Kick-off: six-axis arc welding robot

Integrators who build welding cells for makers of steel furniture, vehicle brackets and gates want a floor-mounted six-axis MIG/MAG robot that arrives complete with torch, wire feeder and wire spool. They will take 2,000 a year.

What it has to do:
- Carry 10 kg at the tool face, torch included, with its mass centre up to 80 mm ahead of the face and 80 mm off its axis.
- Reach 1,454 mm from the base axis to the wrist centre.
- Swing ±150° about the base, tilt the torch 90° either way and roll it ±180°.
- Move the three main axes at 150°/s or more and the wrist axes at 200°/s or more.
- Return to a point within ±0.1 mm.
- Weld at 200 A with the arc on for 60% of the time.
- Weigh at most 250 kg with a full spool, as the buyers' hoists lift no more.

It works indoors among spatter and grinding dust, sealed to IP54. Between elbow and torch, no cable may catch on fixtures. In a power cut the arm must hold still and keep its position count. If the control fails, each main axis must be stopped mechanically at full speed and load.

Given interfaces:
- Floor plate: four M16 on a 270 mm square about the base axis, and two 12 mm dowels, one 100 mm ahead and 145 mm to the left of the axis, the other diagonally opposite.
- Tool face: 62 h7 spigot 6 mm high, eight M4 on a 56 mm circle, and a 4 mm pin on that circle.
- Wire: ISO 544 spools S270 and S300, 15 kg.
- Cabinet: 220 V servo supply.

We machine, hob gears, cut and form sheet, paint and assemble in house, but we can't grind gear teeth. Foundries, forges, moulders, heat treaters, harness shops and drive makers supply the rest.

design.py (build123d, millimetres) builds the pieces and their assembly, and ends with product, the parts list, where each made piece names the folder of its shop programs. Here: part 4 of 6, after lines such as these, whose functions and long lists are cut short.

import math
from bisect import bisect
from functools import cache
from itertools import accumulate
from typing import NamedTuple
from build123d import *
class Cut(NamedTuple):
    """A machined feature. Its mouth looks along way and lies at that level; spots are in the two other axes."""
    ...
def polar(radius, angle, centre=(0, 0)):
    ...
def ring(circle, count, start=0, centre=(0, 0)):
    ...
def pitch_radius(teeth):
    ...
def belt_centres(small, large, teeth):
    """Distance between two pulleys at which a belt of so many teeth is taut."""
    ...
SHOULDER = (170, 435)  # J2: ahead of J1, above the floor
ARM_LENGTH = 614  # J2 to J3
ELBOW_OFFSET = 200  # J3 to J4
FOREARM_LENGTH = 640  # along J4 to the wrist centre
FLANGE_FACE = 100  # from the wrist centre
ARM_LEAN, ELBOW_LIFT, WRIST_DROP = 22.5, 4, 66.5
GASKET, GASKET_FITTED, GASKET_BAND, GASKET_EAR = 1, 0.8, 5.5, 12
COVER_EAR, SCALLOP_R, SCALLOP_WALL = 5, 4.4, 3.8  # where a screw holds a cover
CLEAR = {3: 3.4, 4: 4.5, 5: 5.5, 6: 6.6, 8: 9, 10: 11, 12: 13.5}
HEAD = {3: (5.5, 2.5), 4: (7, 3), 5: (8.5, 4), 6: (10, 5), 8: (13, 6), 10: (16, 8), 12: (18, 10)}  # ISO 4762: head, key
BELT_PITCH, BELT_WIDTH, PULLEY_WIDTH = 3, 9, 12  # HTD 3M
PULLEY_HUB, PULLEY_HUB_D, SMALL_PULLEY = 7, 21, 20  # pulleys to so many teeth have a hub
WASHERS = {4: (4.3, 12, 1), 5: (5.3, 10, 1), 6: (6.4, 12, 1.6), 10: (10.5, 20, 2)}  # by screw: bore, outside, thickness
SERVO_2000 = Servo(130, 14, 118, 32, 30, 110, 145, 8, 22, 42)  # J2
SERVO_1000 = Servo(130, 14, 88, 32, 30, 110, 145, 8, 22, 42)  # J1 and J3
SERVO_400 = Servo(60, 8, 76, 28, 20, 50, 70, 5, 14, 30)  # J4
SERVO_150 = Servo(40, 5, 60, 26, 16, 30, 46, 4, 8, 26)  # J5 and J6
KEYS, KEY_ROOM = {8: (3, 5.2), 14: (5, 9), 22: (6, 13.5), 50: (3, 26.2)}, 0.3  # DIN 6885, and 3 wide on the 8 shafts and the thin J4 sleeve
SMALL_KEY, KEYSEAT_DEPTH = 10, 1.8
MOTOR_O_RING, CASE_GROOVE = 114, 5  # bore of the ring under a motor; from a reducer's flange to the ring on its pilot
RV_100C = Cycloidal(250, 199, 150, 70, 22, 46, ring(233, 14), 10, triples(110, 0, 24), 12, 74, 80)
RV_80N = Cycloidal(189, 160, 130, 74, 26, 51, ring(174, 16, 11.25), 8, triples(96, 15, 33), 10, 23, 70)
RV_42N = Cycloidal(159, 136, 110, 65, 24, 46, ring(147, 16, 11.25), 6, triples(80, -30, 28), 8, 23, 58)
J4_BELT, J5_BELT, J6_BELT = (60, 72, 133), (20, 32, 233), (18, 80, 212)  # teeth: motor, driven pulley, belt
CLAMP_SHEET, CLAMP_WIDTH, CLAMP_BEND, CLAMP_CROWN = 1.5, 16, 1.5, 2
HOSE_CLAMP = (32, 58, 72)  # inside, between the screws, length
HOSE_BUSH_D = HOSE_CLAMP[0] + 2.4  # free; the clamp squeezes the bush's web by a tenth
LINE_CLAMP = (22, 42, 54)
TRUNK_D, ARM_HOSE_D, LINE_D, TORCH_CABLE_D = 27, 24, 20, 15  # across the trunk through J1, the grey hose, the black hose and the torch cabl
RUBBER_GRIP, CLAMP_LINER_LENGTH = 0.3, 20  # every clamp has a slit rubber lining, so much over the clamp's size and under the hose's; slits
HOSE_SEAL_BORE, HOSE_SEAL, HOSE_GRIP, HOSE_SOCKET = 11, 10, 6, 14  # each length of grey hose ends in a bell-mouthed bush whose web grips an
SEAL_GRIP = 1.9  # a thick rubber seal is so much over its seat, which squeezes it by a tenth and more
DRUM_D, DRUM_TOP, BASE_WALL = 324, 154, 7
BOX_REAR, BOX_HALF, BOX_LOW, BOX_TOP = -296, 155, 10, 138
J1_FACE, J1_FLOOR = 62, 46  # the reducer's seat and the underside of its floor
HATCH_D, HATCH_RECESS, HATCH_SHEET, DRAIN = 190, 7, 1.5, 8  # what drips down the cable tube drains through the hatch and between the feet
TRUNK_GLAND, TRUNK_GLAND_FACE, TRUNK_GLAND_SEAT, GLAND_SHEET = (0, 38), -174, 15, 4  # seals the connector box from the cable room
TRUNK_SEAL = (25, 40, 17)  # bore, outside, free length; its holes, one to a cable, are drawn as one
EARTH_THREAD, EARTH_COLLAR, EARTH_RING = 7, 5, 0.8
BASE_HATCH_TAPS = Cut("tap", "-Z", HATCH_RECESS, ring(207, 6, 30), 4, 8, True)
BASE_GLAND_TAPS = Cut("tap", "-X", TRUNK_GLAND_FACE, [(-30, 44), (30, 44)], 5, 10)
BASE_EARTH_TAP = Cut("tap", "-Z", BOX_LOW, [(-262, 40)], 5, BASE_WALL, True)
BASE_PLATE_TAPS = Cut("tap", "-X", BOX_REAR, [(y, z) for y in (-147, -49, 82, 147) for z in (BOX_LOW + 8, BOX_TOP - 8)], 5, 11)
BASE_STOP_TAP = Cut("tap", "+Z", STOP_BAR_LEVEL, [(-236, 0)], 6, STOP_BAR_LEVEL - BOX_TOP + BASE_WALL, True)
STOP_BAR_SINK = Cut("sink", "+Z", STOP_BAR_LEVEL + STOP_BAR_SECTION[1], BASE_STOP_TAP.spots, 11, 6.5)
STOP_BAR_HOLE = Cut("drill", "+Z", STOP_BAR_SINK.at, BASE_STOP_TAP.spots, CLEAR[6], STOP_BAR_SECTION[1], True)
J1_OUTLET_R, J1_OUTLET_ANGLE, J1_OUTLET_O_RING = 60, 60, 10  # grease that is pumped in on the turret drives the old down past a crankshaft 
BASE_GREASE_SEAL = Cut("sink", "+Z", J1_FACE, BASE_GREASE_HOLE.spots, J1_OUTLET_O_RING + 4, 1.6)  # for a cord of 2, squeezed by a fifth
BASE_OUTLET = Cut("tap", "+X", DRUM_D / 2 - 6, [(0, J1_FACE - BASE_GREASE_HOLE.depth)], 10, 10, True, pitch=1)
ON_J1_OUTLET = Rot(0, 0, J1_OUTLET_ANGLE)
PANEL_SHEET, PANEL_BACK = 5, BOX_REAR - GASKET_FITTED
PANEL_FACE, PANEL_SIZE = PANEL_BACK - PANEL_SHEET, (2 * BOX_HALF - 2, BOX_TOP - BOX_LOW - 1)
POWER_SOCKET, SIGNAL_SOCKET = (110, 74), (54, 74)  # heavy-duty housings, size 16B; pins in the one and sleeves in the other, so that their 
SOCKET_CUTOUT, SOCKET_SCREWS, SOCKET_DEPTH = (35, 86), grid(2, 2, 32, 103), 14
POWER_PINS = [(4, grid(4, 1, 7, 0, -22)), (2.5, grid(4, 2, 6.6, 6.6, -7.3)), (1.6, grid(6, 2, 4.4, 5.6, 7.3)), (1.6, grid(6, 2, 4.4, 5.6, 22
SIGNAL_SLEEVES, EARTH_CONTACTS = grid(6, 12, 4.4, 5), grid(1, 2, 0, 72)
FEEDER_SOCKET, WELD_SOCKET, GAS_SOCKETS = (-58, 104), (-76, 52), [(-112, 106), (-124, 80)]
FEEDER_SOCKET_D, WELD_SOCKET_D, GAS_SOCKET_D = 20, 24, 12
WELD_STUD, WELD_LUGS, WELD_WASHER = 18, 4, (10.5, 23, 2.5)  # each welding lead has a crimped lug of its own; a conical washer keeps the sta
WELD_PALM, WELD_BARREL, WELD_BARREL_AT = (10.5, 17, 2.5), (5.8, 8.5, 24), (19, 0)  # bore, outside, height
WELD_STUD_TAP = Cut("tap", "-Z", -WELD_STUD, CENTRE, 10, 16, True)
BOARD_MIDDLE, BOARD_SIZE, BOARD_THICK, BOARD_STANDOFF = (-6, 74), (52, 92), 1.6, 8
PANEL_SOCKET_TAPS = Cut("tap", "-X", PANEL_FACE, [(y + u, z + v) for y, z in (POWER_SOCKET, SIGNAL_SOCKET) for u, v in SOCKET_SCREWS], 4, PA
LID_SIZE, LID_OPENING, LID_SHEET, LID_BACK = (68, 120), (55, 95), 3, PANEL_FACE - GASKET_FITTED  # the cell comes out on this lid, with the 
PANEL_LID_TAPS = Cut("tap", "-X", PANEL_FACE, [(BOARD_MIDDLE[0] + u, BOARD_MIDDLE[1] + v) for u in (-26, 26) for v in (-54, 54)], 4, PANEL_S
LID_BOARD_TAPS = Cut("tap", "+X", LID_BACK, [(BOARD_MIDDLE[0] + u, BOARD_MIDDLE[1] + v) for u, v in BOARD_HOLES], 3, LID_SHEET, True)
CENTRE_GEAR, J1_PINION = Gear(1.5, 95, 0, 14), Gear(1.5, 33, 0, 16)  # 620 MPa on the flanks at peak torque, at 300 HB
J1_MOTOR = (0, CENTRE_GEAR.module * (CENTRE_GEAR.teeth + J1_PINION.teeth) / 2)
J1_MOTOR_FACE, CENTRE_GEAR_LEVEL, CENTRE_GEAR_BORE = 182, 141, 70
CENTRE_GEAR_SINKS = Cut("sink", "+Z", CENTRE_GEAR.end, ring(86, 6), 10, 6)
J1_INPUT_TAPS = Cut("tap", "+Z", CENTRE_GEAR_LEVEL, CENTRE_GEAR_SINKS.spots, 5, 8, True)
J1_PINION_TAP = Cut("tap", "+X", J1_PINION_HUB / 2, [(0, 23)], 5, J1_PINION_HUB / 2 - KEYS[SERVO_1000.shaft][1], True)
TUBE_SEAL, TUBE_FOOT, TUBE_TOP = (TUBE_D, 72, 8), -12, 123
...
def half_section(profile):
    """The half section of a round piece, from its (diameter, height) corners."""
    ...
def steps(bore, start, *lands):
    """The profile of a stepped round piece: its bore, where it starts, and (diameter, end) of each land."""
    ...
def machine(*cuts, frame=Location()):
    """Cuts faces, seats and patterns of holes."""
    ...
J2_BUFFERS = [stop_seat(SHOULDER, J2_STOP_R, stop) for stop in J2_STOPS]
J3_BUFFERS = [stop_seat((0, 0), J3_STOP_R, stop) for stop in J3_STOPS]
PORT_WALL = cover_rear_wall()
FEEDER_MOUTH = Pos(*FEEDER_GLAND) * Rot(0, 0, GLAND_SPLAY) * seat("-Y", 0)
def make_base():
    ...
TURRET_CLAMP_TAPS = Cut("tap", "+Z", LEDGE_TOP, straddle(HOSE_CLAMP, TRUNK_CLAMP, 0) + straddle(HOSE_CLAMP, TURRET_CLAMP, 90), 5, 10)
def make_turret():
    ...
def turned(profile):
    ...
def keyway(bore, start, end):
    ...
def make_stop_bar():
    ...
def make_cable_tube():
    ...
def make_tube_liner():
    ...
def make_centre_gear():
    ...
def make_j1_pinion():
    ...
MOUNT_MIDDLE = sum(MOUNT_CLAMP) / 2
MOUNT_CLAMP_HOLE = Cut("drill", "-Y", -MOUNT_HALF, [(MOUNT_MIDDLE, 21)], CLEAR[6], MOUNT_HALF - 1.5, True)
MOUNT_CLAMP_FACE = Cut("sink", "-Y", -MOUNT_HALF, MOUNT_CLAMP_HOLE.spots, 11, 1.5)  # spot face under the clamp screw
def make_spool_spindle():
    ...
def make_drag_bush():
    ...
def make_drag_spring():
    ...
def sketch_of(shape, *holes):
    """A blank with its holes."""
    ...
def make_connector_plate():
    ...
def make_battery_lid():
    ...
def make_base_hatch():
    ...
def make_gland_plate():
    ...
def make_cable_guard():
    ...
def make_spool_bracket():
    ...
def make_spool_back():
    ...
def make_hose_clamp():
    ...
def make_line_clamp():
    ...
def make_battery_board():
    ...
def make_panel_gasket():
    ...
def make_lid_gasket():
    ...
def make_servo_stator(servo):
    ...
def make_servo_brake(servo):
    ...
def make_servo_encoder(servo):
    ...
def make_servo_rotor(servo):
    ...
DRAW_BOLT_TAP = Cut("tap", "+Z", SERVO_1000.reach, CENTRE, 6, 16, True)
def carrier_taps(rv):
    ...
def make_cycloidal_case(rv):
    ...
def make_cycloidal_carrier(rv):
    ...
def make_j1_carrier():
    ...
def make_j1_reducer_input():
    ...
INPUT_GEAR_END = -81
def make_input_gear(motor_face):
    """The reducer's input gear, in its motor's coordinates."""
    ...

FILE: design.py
def make_arm_carrier(rv):
    with BuildPart() as carrier:
        add(make_cycloidal_carrier(rv))
        boss("Z", rv.length - 13, rv.length, 34, mode=CUT)
    return carrier.part


def make_j4_reducer_housing():
    with BuildPart() as housing:
        revolve(half_section(steps(54.2, J4_SEAT - J4_BODY_DEPTH, (J4_BODY_D - 0.03, J4_SEAT), (J4_FLANGE_D, J4_SEAT + J4_FLANGE), (J4_BODY_D, J4_OUTPUT - 4))), Axis.Z)
        boss("Z", J4_SEAT + 2, J4_OUTPUT, J4_OUTPUT_D + 0.2, mode=CUT)
        pad("Z", J4_SEAT, J4_SEAT + J4_FLANGE, discs(CLEAR[5], [(y, z - ELBOW_OFFSET) for y, z in ELBOW_J4_TAPS.spots]), CUT)
    return housing.part


def make_j4_reducer_output():
    with BuildPart() as output:
        revolve(half_section(steps(54.2, J4_SEAT + 2.2, (J4_OUTPUT_D - 0.03, J4_OUTPUT))), Axis.Z)
        machine(J4_OUTPUT_TAPS._replace(way="+Z"))
    return output.part


def make_j4_reducer_input():
    with BuildPart() as shaft:
        revolve(half_section(steps(J4_BORE, J4_INPUT, (68.97, J4_SEAT - J4_BODY_DEPTH - 0.2), (54, J4_OUTPUT - 2))), Axis.Z)
        machine(J4_INPUT_TAPS._replace(way="-Z"))
    return shaft.part


def make_j5_reducer_housing():
    with BuildPart() as housing:
        revolve(half_section(steps(8.1, J5_BOSS, (J5_BODY_D - 0.03, J5_SEAT), (J5_FLANGE_D, J5_SEAT + J5_FLANGE))), Axis.Z)
        boss("Z", J5_BOSS, J5_SEAT, J5_OUTPUT_D + 0.2, mode=CUT)
        with Locations(*[(x - FOREARM_LENGTH, z) for x, z in FOREARM_J5_TAPS.spots]):
            Hole(CLEAR[4] / 2)
    return housing.part


def make_j5_reducer_output():
    with BuildPart() as output:
        boss("Z", J5_OUTPUT, J5_SEAT - 0.2, J5_OUTPUT_D - 0.03)
        boss("Z", J5_OUTPUT + 16, J5_SEAT, 49, mode=CUT)  # flexspline
        machine(J5_OUTPUT_TAPS._replace(way="-Z"))
    return output.part

def make_j5_reducer_input():
    with BuildPart() as shaft:
        revolve(half_section(steps(0, J5_SEAT - 9, (48.8, J5_SEAT - 0.2), (8, WRIST_BELT_MIDDLE + 6))), Axis.Z)
        width, top = KEYS[8]
        pad("Z", WRIST_BELT_MIDDLE - 7, WRIST_BELT_MIDDLE + 5, oblong((top / 2, 0), top, width - 0.03))
    return shaft.part


def on_cone(height, share=1):
    """Radius and distance from the apex of a point over a mitre gear's pitch cone; share is 1 at the heel."""
    return share * (MITRE_CONE + height) / math.sqrt(2), share * (MITRE_CONE - height) / math.sqrt(2)


def mitre_gap(share):
    """The section of a tooth gap, between two spherical involutes of 20 degrees."""
    base = math.asin(math.cos(math.radians(20)) / math.sqrt(2))

    def unrolled(cone):
        return math.acos(min(math.cos(cone) / math.cos(base), 1)) / math.sin(base) - math.acos(min(math.tan(base) / math.tan(cone), 1))

    def place(side, modules):
        radius, z = on_cone(modules * MITRE_MODULE)
        half = (math.pi / 2 + MITRE_BACKLASH / MITRE_MODULE) / MITRE_TEETH + unrolled(math.atan2(radius, z)) - unrolled(math.pi / 4)
        ray = Vector(*polar(radius, side * math.degrees(half)), z)
        return ray * (share * MITRE_CONE * math.sqrt(2) / (ray.X + ray.Z))

    left, right = ([place(side, modules) for modules in (-0.8, -0.65, -0.4, 0, 0.4, 0.8, 1.2)] for side in (1, -1))
    root = [left[0], place(1, -1.25), place(-1, -1.25), right[0]]
    return Wire([Edge.make_spline(left[::-1]), *map(Edge.make_line, root, root[1:]), Edge.make_spline(right), Edge.make_line(right[-1], left[-1])])


def make_mitre_gear():
    toe = 1 - MITRE_FACE / MITRE_CONE
    rim = [(2 * r, z) for r, z in (on_cone(-2 * MITRE_MODULE, toe), on_cone(MITRE_MODULE, toe), on_cone(MITRE_MODULE), on_cone(-2 * MITRE_MODULE))]
    blank = [(SHAFT_BEARING[0], rim[0][1]), *rim, (MITRE_HUB, rim[-1][1]), (MITRE_HUB, MITRE_BACK), (SHAFT_BEARING[0] + 0.6, MITRE_BACK), (SHAFT_BEARING[0], MITRE_BACK - 0.3)]
    gap = Solid.make_loft([mitre_gap(0.62), mitre_gap(1.06)], ruled=True)
    with BuildPart() as gear:
        revolve(half_section(blank), Axis.Z)
        with PolarLocations(0, MITRE_TEETH):
            add(gap, mode=CUT)
        keyway(SHAFT_BEARING[0], 0, MITRE_BACK)
        machine(MITRE_TAP)
    return gear.part


def pulley_tap(teeth, bore):
    """The set screw's thread: in the hub of a small pulley, between the teeth of a large one."""
    outside, z = (PULLEY_HUB_D / 2, -(PULLEY_WIDTH + PULLEY_HUB) / 2) if teeth <= SMALL_PULLEY else (pitch_radius(teeth), 0)
    return Cut("tap", "+X", outside, [(0, z)], 4, outside - bore / 2 + 0.6, True)


def make_pulley(teeth, bore, phase):
    rim = pitch_radius(teeth) - 0.38
    with BuildSketch() as toothed:
        Circle(rim)
        with PolarLocations(rim - 0.25, teeth, phase):
            Circle(1.05, mode=CUT)
    with BuildPart() as pulley:
        pad("Z", 1 - PULLEY_WIDTH / 2, PULLEY_WIDTH / 2 - 1, toothed.sketch)
        for side in (-1, 1):
            boss("Z", side * (PULLEY_WIDTH / 2 - 1), side * PULLEY_WIDTH / 2, 2 * rim + 4)
        if teeth <= SMALL_PULLEY:
            boss("Z", -PULLEY_WIDTH / 2 - PULLEY_HUB, -PULLEY_WIDTH / 2, PULLEY_HUB_D)
        else:
            boss("Z", -PULLEY_WIDTH / 2 - 1, -PULLEY_WIDTH / 2, bore + 2.6)
        Hole(bore / 2 + 0.02)
        keyway(bore, -PULLEY_WIDTH - PULLEY_HUB, PULLEY_WIDTH)
        machine(pulley_tap(teeth, bore))
    return pulley.part


def belt_path(belt, s, height):
    """The point s along a belt's pitch line from the top of the motor's pulley, and height outside it."""
    small, large, centres = pitch_radius(belt[0]), pitch_radius(belt[1]), belt_centres(*belt)
    lean = math.asin((small - large) / centres)
    run, wrap = centres * math.cos(lean), large * (math.pi - 2 * lean)
    if s < run:
        centre, radius, turn, straight = 0, small, math.pi / 2 - lean, s
    elif s < 2 * run + wrap:
        centre, radius, turn, straight = centres, large, math.pi / 2 - lean - min(s - run, wrap) / large, max(s - run - wrap, 0)
    else:
        centre, radius, turn, straight = 0, small, lean - math.pi / 2 - (s - 2 * run - wrap) / small, 0
    return centre + (radius + height) * math.cos(turn) + straight * math.sin(turn), (radius + height) * math.sin(turn) - straight * math.cos(turn)


def belt_phases(belt):
    """The angle of a belt tooth on the motor's pulley and on the driven one."""
    teeth = [belt_path(belt, (k + 0.5) * BELT_PITCH, 0) for k in range(belt[2])]
    (x0, y0), (x1, y1) = min(teeth), max(teeth)
    return math.degrees(math.atan2(y0, x0)), math.degrees(math.atan2(y1, x1 - belt_centres(*belt)))


def make_belt(belt):
    tooth = [(-0.95, -0.38), (-0.5, -1.5), (0.5, -1.5), (0.95, -0.38)]
    inside = [belt_path(belt, (k + 0.5) * BELT_PITCH + along, height) for k in range(belt[2]) for along, height in tooth]
    back = outline([(0, 0, pitch_radius(belt[0]) + 0.8), (belt_centres(*belt), 0, pitch_radius(belt[1]) + 0.8)])
    with BuildPart() as loop:
        extrude(Face(back.outer_wire(), [Wire.make_polygon(inside)]).moved(Pos(0, 0, -BELT_WIDTH / 2)), amount=BELT_WIDTH, dir=(0, 0, 1))
    return loop.part


# ================================================================ bought standard parts
def make_screw(d, length):
    head, key = HEAD[d]
    with BuildPart() as screw:
        revolve(half_section([(0, -length), (0.8 * d, -length), (d, 0.1 * d - length), (d, 0), (head, 0), (head, 0.9 * d), (0.9 * head, d), (0, d)]), Axis.Z)
        with BuildSketch(Plane.XY.offset(d)):
            RegularPolygon(key / 2, 6, major_radius=False)
        extrude(amount=-0.55 * d, mode=CUT)
    return screw.part


def hexagon(across):
    with BuildSketch() as sketch:
        RegularPolygon(across / 2, 6, major_radius=False)
    return sketch.sketch


def make_spindle_bolt():
    across, height = BOLT_HEAD
    with BuildPart() as bolt:
        boss("Z", -STUD_LENGTH, 0, STUD_D)
        pad("Z", 0, height, hexagon(across))
    return bolt.part


def make_spindle_nut():
    across, height = SPINDLE_NUT
    with BuildPart() as nut:
        pad("Z", 0, height, sketch_of(hexagon(across), discs(8)))
    return nut.part


def make_set_screw(d, length):
    with BuildPart() as screw:
        revolve(half_section([(0, -length), (0.6 * d, -length), (d, 0.2 * d - length), (d, 0), (0, 0)]), Axis.Z)
        pad("Z", -d / 2, 0, hexagon(d / 2), CUT)
    return screw.part


def make_grease_plug():
    with BuildPart() as plug:  # DIN 908 M10x1
        revolve(half_section(steps(0, -8, (10, 0), (14, 3))), Axis.Z)
        pad("Z", -2, 3, hexagon(5), CUT)
    return plug.part


def make_port_plug(d):
    length, collar, across = PORT_PLUGS[d]
    with BuildPart() as plug:
        revolve(half_section(steps(0, -length, (d, 0), (collar, 3))), Axis.Z)
        pad("Z", 3, 9, hexagon(across))
    return plug.part


def make_inner_ring(bore, outside, width):
    return turned(steps(bore, 0, (bore + 0.33 * (outside - bore), 0.2 * width), ((bore + outside) / 2 + 1, 0.8 * width), (bore + 0.33 * (outside - bore), width)))


def make_outer_ring(bore, outside, width):
    with BuildPart() as outer:
        revolve(half_section(steps(bore + 0.33 * (outside - bore) + 0.1, 0, (outside, width))), Axis.Z)
        boss("Z", 0.2 * width - 0.05, 0.8 * width + 0.05, (bore + outside) / 2 + 1.1, mode=CUT)
        for start in (0, width - 0.3):  # the seals lie below the faces
            boss("Z", start, start + 0.3, outside - 0.3 * (outside - bore), mode=CUT)
    return outer.part


def make_small_inner_ring(bore, outside, width, land):
    return turned(steps(bore, 0, (land, width)))


def make_small_outer_ring(bore, outside, width, land):
    with BuildPart() as outer:
        revolve(half_section(steps(land + 0.1, 0, (outside, width))), Axis.Z)
        for start in (0, width - 0.3):  # the shields lie below the faces
            boss("Z", start, start + 0.3, outside + bore - land, mode=CUT)
    return outer.part


def make_needle_cup():
    bore, outside, width = NEEDLE_BEARING
    with BuildPart() as cup:
        revolve(half_section(steps(bore + 0.6, 0, (outside, width))), Axis.Z)
        boss("Z", 0.5, width - 0.5, outside - 1, mode=CUT)
    return cup.part


def make_needle_cage():
    bore, outside, width = NEEDLE_BEARING
    return turned(steps(bore, 0.6, (outside - 1.04, width - 0.6)))


def make_circlip():
    groove, lugs = CIRCLIP_GROOVE[0], [polar(9.4, -90 + side * 29) for side in (-1, 1)]
    with BuildSketch() as flat:
        add([sketch_of(discs(groove), discs(groove - 4, [(0, -0.5)])), discs(4, lugs)])
        add([oblong((0, -groove / 2), 5.4, groove), discs(2, lugs)], mode=CUT)
    with BuildPart() as circlip:
        extrude(flat.sketch, amount=-1)
    return circlip.part


def make_dowel(d, length):
    return turned([(0, 0), (0.8 * d, 0), (d, 0.1 * d), (d, length - 0.1 * d), (0.8 * d, length), (0, length)])


def make_lip_seal(bore, outside, width):
    return turned([(bore, 0), (outside, 0), (outside, width), (outside - 2.4, width), (outside - 2.4, 1.2), (bore + 2, 1.2), (bore + 2, width - 1), (bore, width - 1)])


def make_o_ring(bore, cord=2):
    with BuildPart() as seal:
        Torus((bore + cord) / 2, cord / 2)
    return seal.part


def make_shaft_key():
    with BuildPart() as key:
        with BuildSketch():
            SlotOverall(SMALL_KEY, KEYS[8][0])
        extrude(amount=KEYS[8][0])
        chamfer(key.faces().filter_by(Axis.Z).edges(), 0.2)
    return key.part


def make_washer(bore, outside, thickness):
    return turned(steps(bore, 0, (outside, thickness)))


def make_sealing_cap():
    return turned(steps(0, 0, CAP))


def make_hole_plug():
    return turned(steps(0, -6, (FOREARM_ACCESS.d, 0), (15, 1.5)))


def make_tie_mount():
    with BuildPart() as mount:
        pad("Z", 0, 2, oblong((0, -TIE_MOUNT_TAB / 2), 12, TIE_MOUNT_TAB + 12, 2))
        boss("Z", 2, TIE_MOUNT_TAP.depth, 10, *TIE_MOUNT_TAP.spots)
        pad("Z", 2, 4.5, oblong((0, 0), 9, 7))
        pad("Z", 2, 3.3, oblong((0, 0), 5, 7), CUT)
        machine(TIE_MOUNT_TAP)
    return mount.part


def make_buffer(size):
    return turned(steps(0, -BUFFER_STUD[1], (BUFFER_STUD[0], 0), size))


def make_grommet(bore, hole, wall):
    return turned(steps(bore, -wall - 2, (hole + 2.4, -wall), (hole, 0), (hole + 5, 3)))


def make_motor_lead_grommet():
    (bore, neck, crown), flange = MOTOR_GROMMET, MOTOR_GROMMET_FITTED + LEAD_FLANGE_SHEET
    with BuildPart() as grommet:
        revolve(half_section(steps(bore, -7, (ELBOW_EXIT_D + SEAL_GRIP, 0), (LEAD_FLANGE_D, MOTOR_GROMMET_FOOT), (neck, flange), (crown, flange + 7))), Axis.Z)
        fillet(grommet.faces().sort_by(Axis.Z)[-1].outer_wire().edges(), 6)
        pad("Z", 0, MOTOR_GROMMET_FOOT, discs(CLEAR[4], ring(LEAD_FLANGE_CIRCLE, 4, 45)), CUT)
    return grommet.part


def make_hose_gland():
    with BuildPart() as gland:
        revolve(half_section(steps(HOSE_SEAL_BORE, -SNOUT_SOCKET - HOSE_SEAL, (SNOUT_BORE - 2, -7), (SNOUT_BORE + 3, -4.5), (SNOUT_BORE + SEAL_GRIP, 0), (SNOUT_BORE + 4, 3))), Axis.Z)
        socket = ARM_HOSE_D - RUBBER_GRIP
        revolve(half_section([(0, -SNOUT_SOCKET), (socket, -SNOUT_SOCKET), (socket, -SNOUT_BELL), (socket + 2, -SNOUT_BELL / 2), (SNOUT_BORE - 0.5, 3), (0, 3)]), Axis.Z, mode=CUT)
    return gland.part


def make_hose_bush():
    with BuildPart() as bush:
        revolve(half_section(steps(HOSE_SEAL_BORE, -HOSE_SEAL, (HOSE_BUSH_D, HOSE_SOCKET))), Axis.Z)
        socket = ARM_HOSE_D - RUBBER_GRIP
        revolve(half_section([(0, 0), (socket, 0), (socket, HOSE_GRIP), (ARM_HOSE_D + 2, HOSE_SOCKET), (0, HOSE_SOCKET)]), Axis.Z, mode=CUT)
    return bush.part


def make_clamp_liner(clamp, hose):
    return turned(steps(hose - RUBBER_GRIP, -CLAMP_LINER_LENGTH / 2, (clamp[0] + RUBBER_GRIP, CLAMP_LINER_LENGTH / 2)))


def make_trunk_gland():
    return make_washer(*TRUNK_SEAL)


def make_standoff():
    with BuildPart() as standoff:
        pad("Z", 0, BOARD_STANDOFF, hexagon(5.5))
        boss("Z", -LID_SHEET, 0, 3)
        boss("Z", 2, BOARD_STANDOFF, 3, mode=CUT)
    return standoff.part


def make_earth_stud():
    with BuildPart() as stud:
        boss("Z", -EARTH_THREAD, EARTH_COLLAR + EARTH_THREAD, 5)
        pad("Z", 0, EARTH_COLLAR, hexagon(10))
    return stud.part


def socket_housing():
    with BuildPart() as socket:
        pad("Z", 0, 4, sketch_of(oblong((0, 0), 43, 113, 4), discs(CLEAR[4], SOCKET_SCREWS)))
        pad("Z", 4, 28, oblong((0, 0), 43, 93, 5))
        pad("Z", -SOCKET_DEPTH, 0, oblong((0, 0), SOCKET_CUTOUT[0] - 1, SOCKET_CUTOUT[1] - 1, 2))  # contact insert
        pad("Z", 16, 28, oblong((0, 0), 37, 87, 3), CUT)
        for side in (-1, 1):  # locking levers
            for cheek in (-1, 1):
                pad("X", cheek * 21.5, cheek * 24, outline([(side * 26, 14, 6), (side * 34, 38, 5)]))
            boss("X", -22, 22, 8, (side * 34, 38))
    return socket.part


def make_power_socket():
    with BuildPart() as socket:
        add(socket_housing())
        for d, spots in POWER_PINS:
            pad("Z", 16, 26, discs(d, spots))
    return socket.part


def make_signal_socket():
    with BuildPart() as socket:
        add(socket_housing())
        pad("Z", 16, 28, oblong((0, 0), 30, 70, 2))
        pad("Z", 20, 28, discs(2.6, SIGNAL_SLEEVES), CUT)
    return socket.part


def make_panel_fitting(thread, collar, height, bore, inside, passage=0):
    """A socket or gas union that is put through the connector plate from outside."""
    with BuildPart() as fitting:
        revolve(half_section(steps(passage, -inside, (thread, 0), (collar, height / 3), (0.8 * collar, height))), Axis.Z)
        boss("Z", 2, height, bore, mode=CUT)
    return fitting.part


def make_welding_socket():
    with BuildPart() as socket:
        add(make_panel_fitting(WELD_SOCKET_D, 46, 42, 13, WELD_STUD))
        machine(WELD_STUD_TAP)
    return socket.part


def make_welding_lug():
    (hole, palm, thickness), (bore, barrel, height) = WELD_PALM, WELD_BARREL
    with BuildPart() as lug:
        pad("Z", 0, thickness, sketch_of(outline([(0, 0, palm / 2), (*WELD_BARREL_AT, barrel / 2 + 1)]), discs(hole)))
        boss("Z", thickness, height, barrel, WELD_BARREL_AT)
        boss("Z", height - 15, height, bore, WELD_BARREL_AT, CUT)
    return lug.part


def make_panel_nut(thread):
    with BuildPart() as nut:
        pad("Z", 0, 4, sketch_of(hexagon(PANEL_NUTS[thread]), discs(thread)))
    return nut.part


PANEL_NUTS = {5: 8, 12: 17, 16: 22, 20: 24, 24: 30}  # across flats


# ================================================================ bought welding equipment
def make_wire_feeder():
    (x0, x1), (y0, y1), (z0, z1) = FEEDER_X, FEEDER_Y, FEEDER_Z
    with BuildPart() as feeder:
        pad("X", x0, x1, outline([(y1 - 5, z0 + 3, 3), (y1 - 16, z1 - 16, 14), (y0 + 4, z1 - 3, 4), (y0 + 3, z0 + 18, 3), (y0 + 16, z0 + 3, 3)]))
        length, height, depth = LOUVRE
        for z in LOUVRES:  # cooling louvres
            wedge = Face(Wire.make_polygon([(y0, z - height / 2), (y0 + depth, z - height / 2), (y0 + 1, z + height / 2), (y0, z + height / 2)]))
            for x in (x0 + 46, x1 - 46):
                pad("X", x - length / 2, x + length / 2, wedge, CUT)
        for x in DOOR_KNUCKLES:  # hinges of the door
            pad("Z", z1 - 3, z1 + 14, oblong((x, DOOR_HINGE[0]), 26, 18, 3))
            pad("Z", z1, z1 + 14, oblong((x, DOOR_HINGE[0] + 4), KNUCKLE + 0.2, 19), CUT)
        pad("X", x0, x1, oblong((y1 - 20, z1 + 3), 100, 10), CUT)  # rebate of the door
        boss("X", x0, x1, 5.1, DOOR_HINGE, CUT)
        boss("Y", y1 - 12, y1, 10.1, DOOR_LATCH, CUT)
        add(Solid.make_cone(13, 7, x0 - 16 - FEEDER_INLET).moved(seat("-X", x0 - 16, J4_AXIS)))  # wire inlet
        boss("X", x0 - 16, x0, 36, J4_AXIS)
        boss("X", FEEDER_INLET, FEEDER_INLET + 12, 18, J4_AXIS, edge=1.5)  # collar of the conduit
        add(Solid.make_cone(10, 8.5, FEEDER_COLLET - x1).moved(seat("+X", x1, J4_AXIS)))  # torch connection
        boss("X", FEEDER_OUTLET, FEEDER_COLLET, TORCH_CABLE_D, J4_AXIS, CUT)
        boss("X", x0 - 18, x0, 40, (-58, 212), edge=3)  # feed motor
        pad("X", x0 - 8, x0, Pos(*FEEDER_GAS) * hexagon(19))  # gas union, with its hose barb
        boss("X", x0 - 26, x0, 15, FEEDER_GAS)
        boss("X", x0 - 38, x0, 6, FEEDER_GAS, edge=1)
        boss("X", x0 - 10, x0, 22, (-66, 140))
        for spot, d, length in (((6, 128), 14, 8), ((-86, 172), 20, 12), ((-82, 248), 16, 8)):  # capped ports for water and air
            boss("X", x0 - length, x0, d, spot, edge=1)
        pad("Y", *FEEDER_LUG_Y, outline(FEEDER_LUG), edge=1)
        extrude(FEEDER_MOUTH * discs(FEEDER_PLUG_THREAD.d), amount=-2 * FEEDER_PLUG_THREAD.depth)
        spot, d, top = FEEDER_FUSE
        boss("Z", FEEDER_GLAND[2], top, d, spot, edge=2)
        machine(FEEDER_TAPS)
    return feeder.part


def make_feeder_plug():
    (d, length), engaged = FEEDER_PLUG, FEEDER_PLUG_THREAD.depth
    with BuildPart() as plug:  # body and union nut are drawn as one, without the contacts
        boss("Z", -engaged, length, d)
        chamfer(plug.edges().sort_by(Axis.Z)[-1], 3)
        boss("Z", -engaged, 0, FEEDER_PLUG_THREAD.d, mode=CUT)
    return plug.part


def window_outline():
    return sketch_of(oblong(*DOOR_WINDOW, 5), discs(36, [DOOR_LATCH]))


def make_feeder_window():
    with BuildPart() as pane:
        pad("Y", FEEDER_Y[1] - 1.5, FEEDER_Y[1] - 0.5, window_outline())
    return pane.part


def make_feeder_door():
    (x0, x1), (_, y1), (z0, z1) = FEEDER_X, FEEDER_Y, FEEDER_Z
    with BuildPart() as door:
        pad("X", x0, x1, oblong((y1 - 100, z1 - 100), 200, 200, 16))
        pad("X", x0, x1, oblong((y1 - 102, z1 - 102), 200, 200, 14), CUT)
        pad("X", x0, x1, oblong((y1 - 20, z0 + 104), 100, 200), Mode.INTERSECT)
        pad("Y", y1 - 1.5, y1, window_outline(), CUT)
        boss("Y", y1 - 1, y1 + 6, 22, DOOR_LATCH)
        pad("Y", y1 + 5, y1 + 16, oblong(DOOR_LATCH, 5, 20, 2))  # wing of the latch
        boss("Y", y1 - 11, y1, 10, DOOR_LATCH)
        for x in DOOR_KNUCKLES:
            pad("X", x - KNUCKLE / 2, x + KNUCKLE / 2, outline([(*DOOR_HINGE, 5), (y1 - 62, z1 + 1, 2)]))
            boss("X", x - KNUCKLE, x + KNUCKLE, 5, DOOR_HINGE)
    return door.part


def make_wire_spool():
    with BuildPart() as spool:
        revolve(half_section(steps(SPOOL_BORE, 0, (SPOOL_D, 4), (SPOOL_D - 16, SPOOL_WIDTH - 4), (SPOOL_D, SPOOL_WIDTH))), Axis.Z)
        revolve(half_section(steps(72, SPOOL_WIDTH - 2, (142, SPOOL_WIDTH))), Axis.Z, mode=CUT)
    return spool.part


def make_drag_washer():
    return turned(steps(JOURNAL_D - 1, -0.5, (DRAG_D, DRAG_WASHER)))


def make_conduit_fitting():
    return turned([(4, -14), (16, -14), (16, 0), (28, 0), (28, 8), (15, GUIDE_HEIGHT), (4, GUIDE_HEIGHT)])


def make_torch_body():
    with BuildPart() as torch:
        revolve(half_section([(0, TORCH_REAR), (22, TORCH_REAR), (22, 150), (25, 150), (25, 172), (22, 172), (22, 190), (TORCH_SEAT_D, 192), (TORCH_SEAT_D, MOUNT_CLAMP[1]),
                              (34, MOUNT_CLAMP[1]), (34, TORCH_NUT[0]), (0, TORCH_NUT[0])]), Axis.Z)
        pad("Z", TORCH_REAR, MOUNT_MIDDLE + 4, oblong((TORCH_PIN_TIP + 1.9, 0), 4, TORCH_PIN[0] + 0.02), CUT)
        boss("Z", TORCH_REAR, TORCH_REAR + SWIVEL_PIN[1] + 1, SWIVEL_PIN[0] + 0.1, mode=CUT)  # socket with contact bands and gas seals
    return torch.part


def make_torch_swivel():
    """A bell mouth that limits the cable's bend, a collet on its jacket, and the pin that its ropes are crimped in."""
    (pin, pin_length), bell, neck, cable = SWIVEL_PIN, SWIVEL_BELL / 2, SWIVEL_D / 2, TORCH_CABLE_D / 2
    tip, feet = TORCH_REAR + pin_length, WRIST_SWIVEL_TAPS.spots
    with BuildPart() as swivel:
        with BuildSketch(Plane.XZ):
            with BuildLine():
                Polyline((bell - 1.5, SWIVEL_MOUTH), (bell, SWIVEL_MOUTH), (bell, RING_REAR), (neck, SWIVEL_COLLET - 10), (neck, TORCH_REAR - 1), (pin / 2, TORCH_REAR - 1),
                         (pin / 2, tip - 2), (pin / 2 - 1, tip), (0, tip), (0, SWIVEL_FLOOR), (cable, SWIVEL_FLOOR), (cable, SWIVEL_COLLET))
                TangentArc((cable, SWIVEL_COLLET), (bell - 1.5, SWIVEL_MOUTH), tangent=(0, -1))
            make_face()
        revolve(axis=Axis.Z)
        pad("Z", SWIVEL_MOUTH, SWIVEL_MOUTH + SWIVEL_ARM, sketch_of(outline([(*spot, 6) for spot in feet]), discs(SWIVEL_BELL - 1)))
        pad("Z", SWIVEL_MOUTH, RING_REAR, discs(10, feet))
        pad("Z", SWIVEL_MOUTH, RING_REAR, discs(CLEAR[4], feet), CUT)
    return swivel.part


def make_torch_nut():
    start, end = TORCH_NUT
    with BuildPart() as nut:
        revolve(half_section([(0, start), (37, start), (44, start + 3), (44, end - 3), (37, end), (0, end)]), Axis.Z)
        pad("Z", start, end, hexagon(40), Mode.INTERSECT)
    return nut.part


def make_torch_insulator():
    return turned([(0, TORCH_NUT[1]), (36, TORCH_NUT[1]), (36, 300), (31, 303), (30, 310), (25, 313), (24, 322), (0, 322)])


def neck_end():
    """Where the swan neck's bend ends, with z along the nozzle."""
    return Pos(0, -NECK_RADIUS, NECK_BEND) * Rot(NECK_ANGLE, 0, 0) * Pos(0, NECK_RADIUS, 0)


def make_torch_neck():
    with BuildPart() as neck:
        pad("Z", 322, NECK_START - 4, hexagon(30))
        boss("Z", NECK_START - 4, NECK_BEND, 14)
        revolve(level("Z", NECK_BEND) * discs(14), Axis((0, -NECK_RADIUS, NECK_BEND), (1, 0, 0)), NECK_ANGLE)
        add(Solid.make_cylinder(7, NECK_RUN).moved(neck_end()))
    return neck.part


def make_gas_nozzle():
    return turned([(0, 0), (19, 0), (19, NOZZLE_LENGTH - 14), (17, NOZZLE_LENGTH), (14, NOZZLE_LENGTH), (15, 30), (6, 30), (6, NOZZLE_LENGTH - 1), (0, NOZZLE_LENGTH - 1)])


# ================================================================ places
HOME = Location()
ARM = Pos(SHOULDER[0], 0, SHOULDER[1]) * Rot(0, -ARM_LEAN, 0)
ELBOW = ARM * Pos(0, 0, ARM_LENGTH) * Rot(0, -ELBOW_LIFT, 0)
FORE = ELBOW * Pos(0, 0, ELBOW_OFFSET)
WRIST = FORE * Pos(FOREARM_LENGTH, 0, 0) * Rot(0, WRIST_DROP, 0)
ON_J4, ON_J5, ON_J6 = FORE * seat("+X", 0), FORE * seat("+Y", 0, NOSE), WRIST * seat("+X", 0)
ON_TRUNNION, ON_CARTRIDGE, ON_PINION = WRIST * seat("-Y", 0), WRIST * seat("+X", 0, J6_SHAFT), WRIST * seat("+X", 0, J6_SHAFT, 180)
ON_CROSS_SHAFT = ON_TRUNNION * Rot(0, 0, 180 / MITRE_TEETH)
MITRES = [ON_PINION, ON_CROSS_SHAFT * Pos(0, 0, -J6_SHAFT[0])]
J1_REDUCER, J2_REDUCER, J3_REDUCER = Pos(0, 0, J1_FACE), seat("+Y", CARRIER_FACE, SHOULDER), ELBOW * seat("+Y", CARRIER_FACE)
J2_CARRIER, J3_CARRIER = ARM * seat("+Y", CARRIER_FACE), ARM * seat("+Y", CARRIER_FACE, ARM_TOP)
J1_GEARS = Rot(0, 0, 90)
MOTORS = {1: seat("-Z", J1_MOTOR_FACE, J1_MOTOR), 2: seat("-Y", J2_MOTOR_FACE, SHOULDER), 3: ELBOW * seat("-Y", J3_MOTOR_FACE, turn=90),
          4: ELBOW * seat("-X", J4_MOTOR_FACE, J4_MOTOR, -90), 5: FORE * seat("+Y", WRIST_MOTOR_FACE, J5_MOTOR), 6: FORE * seat("-Y", -WRIST_MOTOR_FACE, J6_MOTOR)}
J1_ROTOR = MOTORS[1] * Rot(0, 0, -90)
J1_PINION_PLACE = Pos(*J1_MOTOR, J1_MOTOR_FACE - SERVO_1000.reach) * J1_GEARS
EARTHS = [seat("+Z", BOX_LOW + BASE_WALL, BASE_EARTH_TAP.spots[0]), seat("+Z", TRAY_FLOOR, TURRET_EARTH_TAP.spots[0]), ELBOW * seat("-Y", PLINTH, ELBOW_EARTH_TAP.spots[0])]
ON_CABLE_COVER, ON_BELT_COVER = ELBOW * Pos(0, -GASKET_FITTED, 0), ELBOW * Pos(-GASKET_FITTED, 0, 0)
ON_SPOOL = seat("+Y", SPINDLE_FACE, SPOOL)
ON_WELD_SOCKET = seat("-X", PANEL_FACE, WELD_SOCKET)
*ON_WELD_LUGS, ON_WELD_WASHER = [seat("+X", PANEL_FACE + WELD_STUD + k * WELD_PALM[2], WELD_SOCKET, 45 + 360 * k / WELD_LUGS) for k in range(WELD_LUGS + 1)]
ON_ELBOW_EXIT, ON_TIE_MOUNT = ELBOW * seat("+Y", ELBOW_EXIT_FACE, ELBOW_EXIT), FORE * seat("+Z", CHANNEL_TOP + CHANNEL_ROOF, TIE_MOUNT)
ON_FEEDER_PLUG = ELBOW * FEEDER_MOUTH
LEAD_FLANGE_FACE = ELBOW_EXIT_FACE + MOTOR_GROMMET_FITTED + LEAD_FLANGE_SHEET
PORTS = [ON_CABLE_COVER * PORT_WALL * Pos(*spot) for cut in COVER_PORTS for spot in cut.spots]
SPRING_ENDS = [ON_SPOOL * Pos(0, 0, SPOOL_FACE + DRAG_CUP + z) for z in (0, DRAG_SPRING["fitted_length"])]
FEEDER_BRACKET_PLACE = ELBOW * seat("-Y", FEEDER_PLATE)
PULLEYS = {  # place, teeth, bore, length of the set screw that bears on the key
    "J4 motor pulley": (MOTORS[4] * Pos(0, 0, J4_MOTOR_FACE - J4_BELT_MIDDLE), J4_BELT[0], SERVO_400.shaft, 16),
    "J4 pulley": (FORE * seat("-X", J4_BELT_MIDDLE), J4_BELT[1], J4_BEARING[0], 6),
    "J5 motor pulley": (MOTORS[5] * Pos(0, 0, WRIST_BELT_MIDDLE - WRIST_MOTOR_FACE), J5_BELT[0], SERVO_150.shaft, 5),
    "J5 pulley": (ON_J5 * Pos(0, 0, WRIST_BELT_MIDDLE), J5_BELT[1], 8, 8),
    "J6 motor pulley": (MOTORS[6] * Pos(0, 0, WRIST_BELT_MIDDLE - WRIST_MOTOR_FACE), J6_BELT[0], SERVO_150.shaft, 5),
    "J6 pulley": (ON_CROSS_SHAFT * Pos(0, 0, WRIST_BELT_MIDDLE), J6_BELT[1], SHAFT_BEARING[0], 20)}
BELTS = {"J4": J4_BELT, "J5": J5_BELT, "J6": J6_BELT}


def belt_place(axis):
    motor, driven = PULLEYS[f"{axis} motor pulley"][0], PULLEYS[f"{axis} pulley"][0]
    return Plane(motor.position, x_dir=driven.position - motor.position, z_dir=Plane(motor).z_dir).location


def placed_pulley(name):
    """A pulley whose grooves meet its belt's teeth."""
    place, teeth, bore, _ = PULLEYS[name]
    tooth = Plane(place.inverse() * belt_place(name[:2]) * Rot(0, 0, belt_phases(BELTS[name[:2]])["motor" not in name])).x_dir
    return place * make_pulley(teeth, bore, math.degrees(math.atan2(tooth.Y, tooth.X)))


def pulley_screw(name):
    place, teeth, bore, length = PULLEYS[name]
    return place * seat("+X", KEYS[bore][1] + length, pulley_tap(teeth, bore).spots[0]) * make_set_screw(4, length)


def mouths(frame, cut, lift=0):
    """The places of what is screwed into a pattern of holes."""
    return [frame * seat(cut.way, cut.at, spot) * Pos(0, 0, lift) for spot in cut.spots]


def under_cover(way, face):
    """The place of a gasket on a face that looks that way."""
    return level(way, face + int(f"{way[0]}1") * GASKET_FITTED / 2).location * Pos(0, 0, -GASKET / 2)


SCREWS = {  # frame, tapped holes, thickness that is clamped, length; class 12.9, set with a threadlocker that also seals the thread
    "Hatch screw": (HOME, BASE_HATCH_TAPS, HATCH_SHEET, 8),
    "Panel screw": (HOME, BASE_PLATE_TAPS, PANEL_SHEET + GASKET_FITTED, 14),
    "Socket screw": (HOME, PANEL_SOCKET_TAPS, 4, 8),
    "Lid screw": (HOME, PANEL_LID_TAPS, LID_SHEET + GASKET_FITTED, 8),
    "Board screw": (HOME, LID_BOARD_TAPS, BOARD_STANDOFF + BOARD_THICK, 6),
    "Gland screw": (HOME, BASE_GLAND_TAPS, GLAND_SHEET, 12),
    "Stop bar screw": (HOME, BASE_STOP_TAP, STOP_BAR_HOLE.depth - STOP_BAR_SINK.depth, 12),
    "Lug screw": (ON_WELD_SOCKET, WELD_STUD_TAP, WELD_LUGS * WELD_PALM[2] + WELD_WASHER[2], 25),

    "J1 carrier screw": (J1_REDUCER, carrier_taps(RV_100C), J1_FACE - J1_FLOOR, 35),
    "J1 case screw": (HOME, TURRET_J1_TAPS, RV_100C.flange_to - RV_100C.flange_from, 40),
    "Centre gear screw": (J1_GEARS, J1_INPUT_TAPS, CENTRE_GEAR.end - CENTRE_GEAR_SINKS.depth, 14),
    "J1 motor screw": (HOME, TURRET_J1_MOTOR_TAPS, SERVO_1000.flange, 25),
    "J2 motor screw": (HOME, TURRET_J2_MOTOR_TAPS, SERVO_2000.flange, 30),
    "J2 case screw": (HOME, TURRET_J2_TAPS, RV_80N.flange_to - RV_80N.flange_from, 40),
    "J2 draw bolt": (MOTORS[2], DRAW_BOLT_TAP, J2_MOTOR_FACE - INPUT_GEAR_END - SERVO_2000.reach, 65),
    "Guard screw": (HOME, TURRET_GUARD_TAPS, GUARD_SHEET, 12),
    "Turret clamp screw": (HOME, TURRET_CLAMP_TAPS, CLAMP_SHEET, 10),
    "Spool bracket screw": (HOME, TURRET_SPOOL_TAPS, SPOOL_SHEET + WASHERS[10][2], 20),
    "Spindle screw": (ON_SPOOL, SPINDLE_HOLES._replace(d=8), SPOOL_SHEET + SPOOL_BACK_SHEET, 20),
    "J2 carrier screw": (J2_CARRIER, carrier_taps(RV_80N), ARM_J2_HOLES.depth - ARM_J2_SINKS.depth, 35),
    "J3 carrier screw": (J3_CARRIER, carrier_taps(RV_42N), ARM_J3_HOLES.depth - ARM_J3_SINKS.depth, 35),
    "Arm clamp screw": (ARM, ARM_HOSE_TAPS, CLAMP_SHEET, 10),
    "Line clamp screw": (ARM, ARM_LINE_TAPS, CLAMP_SHEET, 8),
    "J3 case screw": (ELBOW, ELBOW_J3_TAPS, RV_42N.flange_to - RV_42N.flange_from, 35),
    "J3 motor screw": (ELBOW, ELBOW_J3_MOTOR_TAPS, SERVO_1000.flange, 30),
    "J3 draw bolt": (MOTORS[3], DRAW_BOLT_TAP, J3_MOTOR_FACE - INPUT_GEAR_END - SERVO_1000.reach, 55),
    "J4 housing screw": (ELBOW, ELBOW_J4_TAPS, J4_FLANGE, 20),
    "Sleeve screw": (FORE, J4_INPUT_TAPS, SLEEVE_HOLES.depth, 10),
    "J4 motor screw": (MOTORS[4], J4_PLATE_TAPS, SERVO_400.flange + WASHERS[5][2], 14),
    "J4 plate screw": (ELBOW, ELBOW_PLATE_TAPS._replace(way="+X", at=BULKHEAD_FRONT), J4_PLATE_SHEET + WASHERS[5][2], 14),
    "Belt cover screw": (ELBOW, ELBOW_BELT_COVER_TAPS, COVER_EAR + GASKET_FITTED, 12),
    "Cable cover screw": (ELBOW, ELBOW_COVER_TAPS, COVER_EAR + GASKET_FITTED, 12),
    "Lead flange screw": (ELBOW, ELBOW_EXIT_TAPS, LEAD_FLANGE_FACE - ELBOW_EXIT_FACE, 10),
    "Feeder bracket screw": (ELBOW, ELBOW_BRACKET_TAPS, FEEDER_SHEET, 20),
    "Feeder screw": (ELBOW, FEEDER_TAPS, FEEDER_SHEET, 12),
    "Forearm screw": (FORE, J4_OUTPUT_TAPS, FOREARM_ROOT_HOLES.depth + WASHERS[6][2], 25),
    "Tie mount screw": (ON_TIE_MOUNT, TIE_MOUNT_TAP, CHANNEL_ROOF, 12),
    "Keeper screw": (FORE, FOREARM_KEEPER_TAPS, WASHERS[4][2], 8),
    "Left cover screw": (FORE, FOREARM_COVER_TAPS[0], COVER_EAR + GASKET_FITTED, 12),
    "Right cover screw": (FORE, FOREARM_COVER_TAPS[1], COVER_EAR + GASKET_FITTED, 12),
    "J5 plate screw": (FORE, FOREARM_PLATE_TAPS[0], MOTOR_PLATE_SHEET, 12),
    "J6 plate screw": (FORE, FOREARM_PLATE_TAPS[1], MOTOR_PLATE_SHEET, 12),
    "J5 motor screw": (MOTORS[5], MOTOR_PLATE_TAPS, SERVO_150.flange, 10),
    "J6 motor screw": (MOTORS[6], MOTOR_PLATE_TAPS, SERVO_150.flange, 10),
    "J5 housing screw": (FORE, FOREARM_J5_TAPS, J5_FLANGE, 16),
    "J5 output screw": (WRIST, J5_OUTPUT_TAPS, WRIST_OUTPUT_HOLES.depth, 16),
    "Trunnion screw": (WRIST, WRIST_TRUNNION_TAPS, TRUNNION_HOLES.depth - TRUNNION_SINKS.depth, 20),
    "Retainer screw": (WRIST, WRIST_RETAINER_TAPS, RETAINER_HOLES.depth - RETAINER_SINKS.depth, 10),
    "Flange screw": (ON_J6, RING_GEAR_TAPS, FLANGE_FACE - FLANGE_SINKS.depth - RING_GEAR_FRONT, 25),
    "Swivel screw": (WRIST, WRIST_SWIVEL_TAPS, RING_REAR - SWIVEL_MOUTH, 16),
    "Mount screw": (ON_J6, FLANGE_TAPS._replace(spots=MOUNT_HOLES.spots), MOUNT_HOLES.depth, 25),
    "Torch clamp screw": (WRIST, MOUNT_CLAMP_HOLE._replace(d=6), -MOUNT_CLAMP_FACE.depth, 30)}


def screws(name):
    frame, holes, grip, length = SCREWS[name]
    screw = make_screw(holes.d, length)
    return [place * screw for place in mouths(frame, holes, grip)]


def washers(name):
    frame, holes, grip, _ = SCREWS[name]
    return at_each(mouths(frame, holes, grip - WASHERS[holes.d][2]), make_washer(*WASHERS[holes.d]))


def at_each(places, piece):
    return [place * piece for place in places]


HOSE_CLAMPS = [seat("+Z", LEDGE_TOP, TRUNK_CLAMP), seat("+Z", LEDGE_TOP, TURRET_CLAMP, 90),
               *[ARM * seat("-Y", ARM_HOSE_TAPS.at, spot) for spot in ARM_HOSE_CLAMPS]]
LINE_CLAMPS = [ARM * seat("-Y", ARM_LINE_TAPS.at, spot) for spot in ARM_LINE_CLAMPS]
HOSE_BUSHES = [place * seat(way, 0, (0, HOSE_CLAMP[0] / 2)) for place, way in zip(HOSE_CLAMPS[1:], ("-Y", "-Y", "+Y"))]
GLAND_PLATES = [seat("+X", TRUNK_GLAND_FACE - GLAND_SHEET), seat("-X", TRUNK_GLAND_FACE, turn=180)]
LEAD_FLANGES = [ON_ELBOW_EXIT * Pos(0, 0, MOTOR_GROMMET_FITTED) * Rot(0, 0, turn) for turn in (90, 270)]
GREASE_PLUGS = [*mouths(HOME, TURRET_J1_GREASE), *mouths(HOME, TURRET_J2_GREASE), *mouths(ARM, ARM_GREASE), *mouths(ELBOW, ELBOW_J3_GREASE), *mouths(WRIST, WRIST_GREASE), *mouths(WRIST, WRIST_OUTLET),
                *mouths(ON_J1_OUTLET, BASE_OUTLET)]
SHAFT_KEYS = [place for frame, cut in ((ON_PINION, PINION_KEYSEAT), (ON_CROSS_SHAFT, CROSS_KEYSEATS), (ON_J4, SLEEVE_KEYSEAT)) for place in mouths(frame, cut, -KEYSEAT_DEPTH)]
SHAFT_BEARINGS = [ON_PINION * Pos(0, 0, MITRE_BEARING), ON_TRUNNION * Pos(0, 0, CROSS_BEARING)]

if __name__ == "__main__":
    assembly = Compound(children=[
        HOME * make_base(),  # Base-1
        Pos(0, 0, HATCH_RECESS - HATCH_SHEET) * make_base_hatch(),  # Base hatch-1
        HOME * make_stop_bar(),  # Stop bar-1
        seat("+X", TRUNK_GLAND_FACE - (TRUNK_SEAL[2] - TRUNK_GLAND_SEAT) / 2, TRUNK_GLAND) * make_trunk_gland(),  # Trunk gland-1
        *at_each(GLAND_PLATES, make_gland_plate()),  # Gland plate
        under_cover("-X", BOX_REAR) * make_panel_gasket(),  # Panel gasket-1
        HOME * make_connector_plate(),  # Connector plate-1
        under_cover("-X", PANEL_FACE) * make_lid_gasket(),  # Lid gasket-1
        HOME * make_battery_lid(),  # Battery lid-1
        seat("-X", PANEL_FACE, POWER_SOCKET) * make_power_socket(),  # Power socket-1
        seat("-X", PANEL_FACE, SIGNAL_SOCKET) * make_signal_socket(),  # Signal socket-1
        seat("-X", PANEL_FACE, FEEDER_SOCKET) * make_panel_fitting(FEEDER_SOCKET_D, 32, 20, 18, 14),  # Feeder socket-1
        seat("+X", PANEL_BACK, FEEDER_SOCKET) * make_panel_nut(FEEDER_SOCKET_D),  # Feeder socket nut-1
        ON_WELD_SOCKET * make_welding_socket(),  # Welding socket-1
        *at_each(ON_WELD_LUGS, make_welding_lug()),  # Welding lug
        ON_WELD_WASHER * make_washer(*WELD_WASHER),  # Lug washer-1
        seat("+X", PANEL_BACK, WELD_SOCKET) * make_panel_nut(WELD_SOCKET_D),  # Welding socket nut-1
        *at_each([seat("-X", PANEL_FACE, spot) for spot in GAS_SOCKETS], make_panel_fitting(GAS_SOCKET_D, 17, 16, 6, 14, passage=4)),  # Gas union
        *at_each([seat("+X", PANEL_BACK, spot) for spot in GAS_SOCKETS], make_panel_nut(GAS_SOCKET_D)),  # Gas union nut
        *at_each(mouths(HOME, LID_BOARD_TAPS), make_standoff()),  # Standoff
        seat("+X", LID_BACK + BOARD_STANDOFF, BOARD_MIDDLE) * make_battery_board(),  # Battery board-1
        *at_each(EARTHS, make_earth_stud()),  # Earth stud
        *at_each([place * Pos(0, 0, EARTH_COLLAR + EARTH_RING) for place in EARTHS], make_panel_nut(5)),  # Earth nut
        J1_REDUCER * make_cable_tube(),  # Cable tube-1
        seat("+Z", J1_FACE + TUBE_TOP) * make_tube_liner(),  # Tube liner-1
        mouths(HOME, BASE_GREASE_SEAL, -BASE_GREASE_SEAL.depth / 2)[0] * make_o_ring(J1_OUTLET_O_RING),  # Outlet O-ring-1
        J1_REDUCER * make_j1_carrier(),  # J1 reducer carrier-1
        J1_REDUCER * make_cycloidal_case(RV_100C),  # J1 reducer case-1
        J1_GEARS * make_j1_reducer_input(),  # J1 reducer input-1
        J1_REDUCER * Pos(0, 0, 0.8) * make_o_ring(RV_100C.o_ring),  # J1 O-ring-1
        J1_REDUCER * Pos(0, 0, RV_100C.flange_to + CASE_GROOVE) * make_o_ring(RV_100C.pilot - 3.5),  # J1 case O-ring-1
        Pos(0, 0, CENTRE_GEAR_LEVEL) * J1_GEARS * make_centre_gear(),  # Centre gear-1
        J1_PINION_PLACE * make_j1_pinion(),  # J1 pinion-1
        J1_PINION_PLACE * seat("+X", KEYS[SERVO_1000.shaft][1] + 8, J1_PINION_TAP.spots[0]) * make_set_screw(5, 8),  # Pinion set screw-1
        HOME * make_turret(),  # Turret-1
        seat("-Z", GEAR_ROOM_TOP + TURRET_SEAL_SEAT.depth) * make_lip_seal(*TUBE_SEAL),  # Tube seal-1
        *at_each([MOTORS[1], MOTORS[3]], make_servo_stator(SERVO_1000)),  # Servo 1 kW stator
        *at_each([MOTORS[1], MOTORS[3]], make_servo_brake(SERVO_1000)),  # Servo 1 kW brake
        *at_each([MOTORS[1], MOTORS[3]], make_servo_encoder(SERVO_1000)),  # Servo 1 kW encoder
        *at_each([J1_ROTOR, MOTORS[3]], make_servo_rotor(SERVO_1000)),  # Servo 1 kW rotor
        MOTORS[2] * make_servo_stator(SERVO_2000),  # Servo 2 kW stator-1
        MOTORS[2] * make_servo_brake(SERVO_2000),  # Servo 2 kW brake-1
        MOTORS[2] * make_servo_encoder(SERVO_2000),  # Servo 2 kW encoder-1
        MOTORS[2] * make_servo_rotor(SERVO_2000),  # Servo 2 kW rotor-1
        *at_each([MOTORS[k] * Pos(0, 0, -0.8) for k in (1, 2, 3)], make_o_ring(MOTOR_O_RING)),  # Motor O-ring
        J2_REDUCER * make_cycloidal_case(RV_80N),  # J2 reducer case-1
        J2_CARRIER * make_arm_carrier(RV_80N),  # J2 reducer carrier-1
        MOTORS[2] * make_input_gear(J2_MOTOR_FACE),  # J2 reducer input-1
        J2_CARRIER * Pos(0, 0, 0.8) * make_o_ring(RV_80N.o_ring),  # J2 O-ring-1
        J2_REDUCER * Pos(0, 0, RV_80N.flange_to + CASE_GROOVE) * make_o_ring(RV_80N.pilot - 3.5),  # J2 case O-ring-1
        seat("-Y", -TURRET_SIDE) * make_cable_guard(),  # Cable guard-1
        seat("-Y", -TURRET_SIDE - GUARD_SHEET, GUARD_EXIT) * make_grommet(LINE_D - RUBBER_GRIP, GUARD_EXIT_D, GUARD_SHEET),  # Guard grommet-1
        *at_each(HOSE_CLAMPS, make_hose_clamp()),  # Hose clamp
        *at_each(LINE_CLAMPS, make_line_clamp()),  # Line clamp
        HOSE_CLAMPS[0] * seat("+Y", 0, (0, HOSE_CLAMP[0] / 2)) * make_clamp_liner(HOSE_CLAMP, TRUNK_D),  # Trunk sleeve-1
        *at_each(HOSE_BUSHES, make_hose_bush()),  # Hose bush
        *at_each([place * seat("+Y", 0, (0, LINE_CLAMP[0] / 2)) for place in LINE_CLAMPS], make_clamp_liner(LINE_CLAMP, LINE_D)),  # Line sleeve
        *at_each(GREASE_PLUGS, make_grease_plug()),  # Grease plug
        *at_each(J2_BUFFERS, make_buffer(SHOULDER_BUFFER)),  # Shoulder buffer
        *at_each([ELBOW * place for place in J3_BUFFERS], make_buffer(BUFFER)),  # Buffer
        seat("-Y", TURRET_SIDE + SPOOL_SHEET) * make_spool_bracket(),  # Spool bracket-1
        *washers("Spool bracket screw"),  # Spool bracket washer
        seat("-Y", SPINDLE_FACE) * make_spool_back(),  # Spool back-1
        ON_SPOOL * make_spool_spindle(),  # Spool spindle-1
        ON_SPOOL * seat("-Z", BOLT_SEAT) * make_spindle_bolt(),  # Spindle bolt-1
        *at_each([ON_SPOOL * Rot(0, 0, angle) * Pos(SPINDLE_CIRCLE / 2, 0, HUB_WALL) for angle in SPINDLE_ANGLES], make_spindle_nut()),  # Spindle nut
        ON_SPOOL * Pos(0, 0, SPINDLE_SHOULDER) * make_wire_spool(),  # Wire spool-1
        ON_SPOOL * Pos(0, 0, SPOOL_FACE) * make_drag_washer(),  # Drag washer-1
        ON_SPOOL * Pos(0, 0, SPOOL_FACE) * make_drag_bush(),  # Drag bush-1
        SPRING_ENDS[0] * make_drag_spring(),  # Drag spring-1
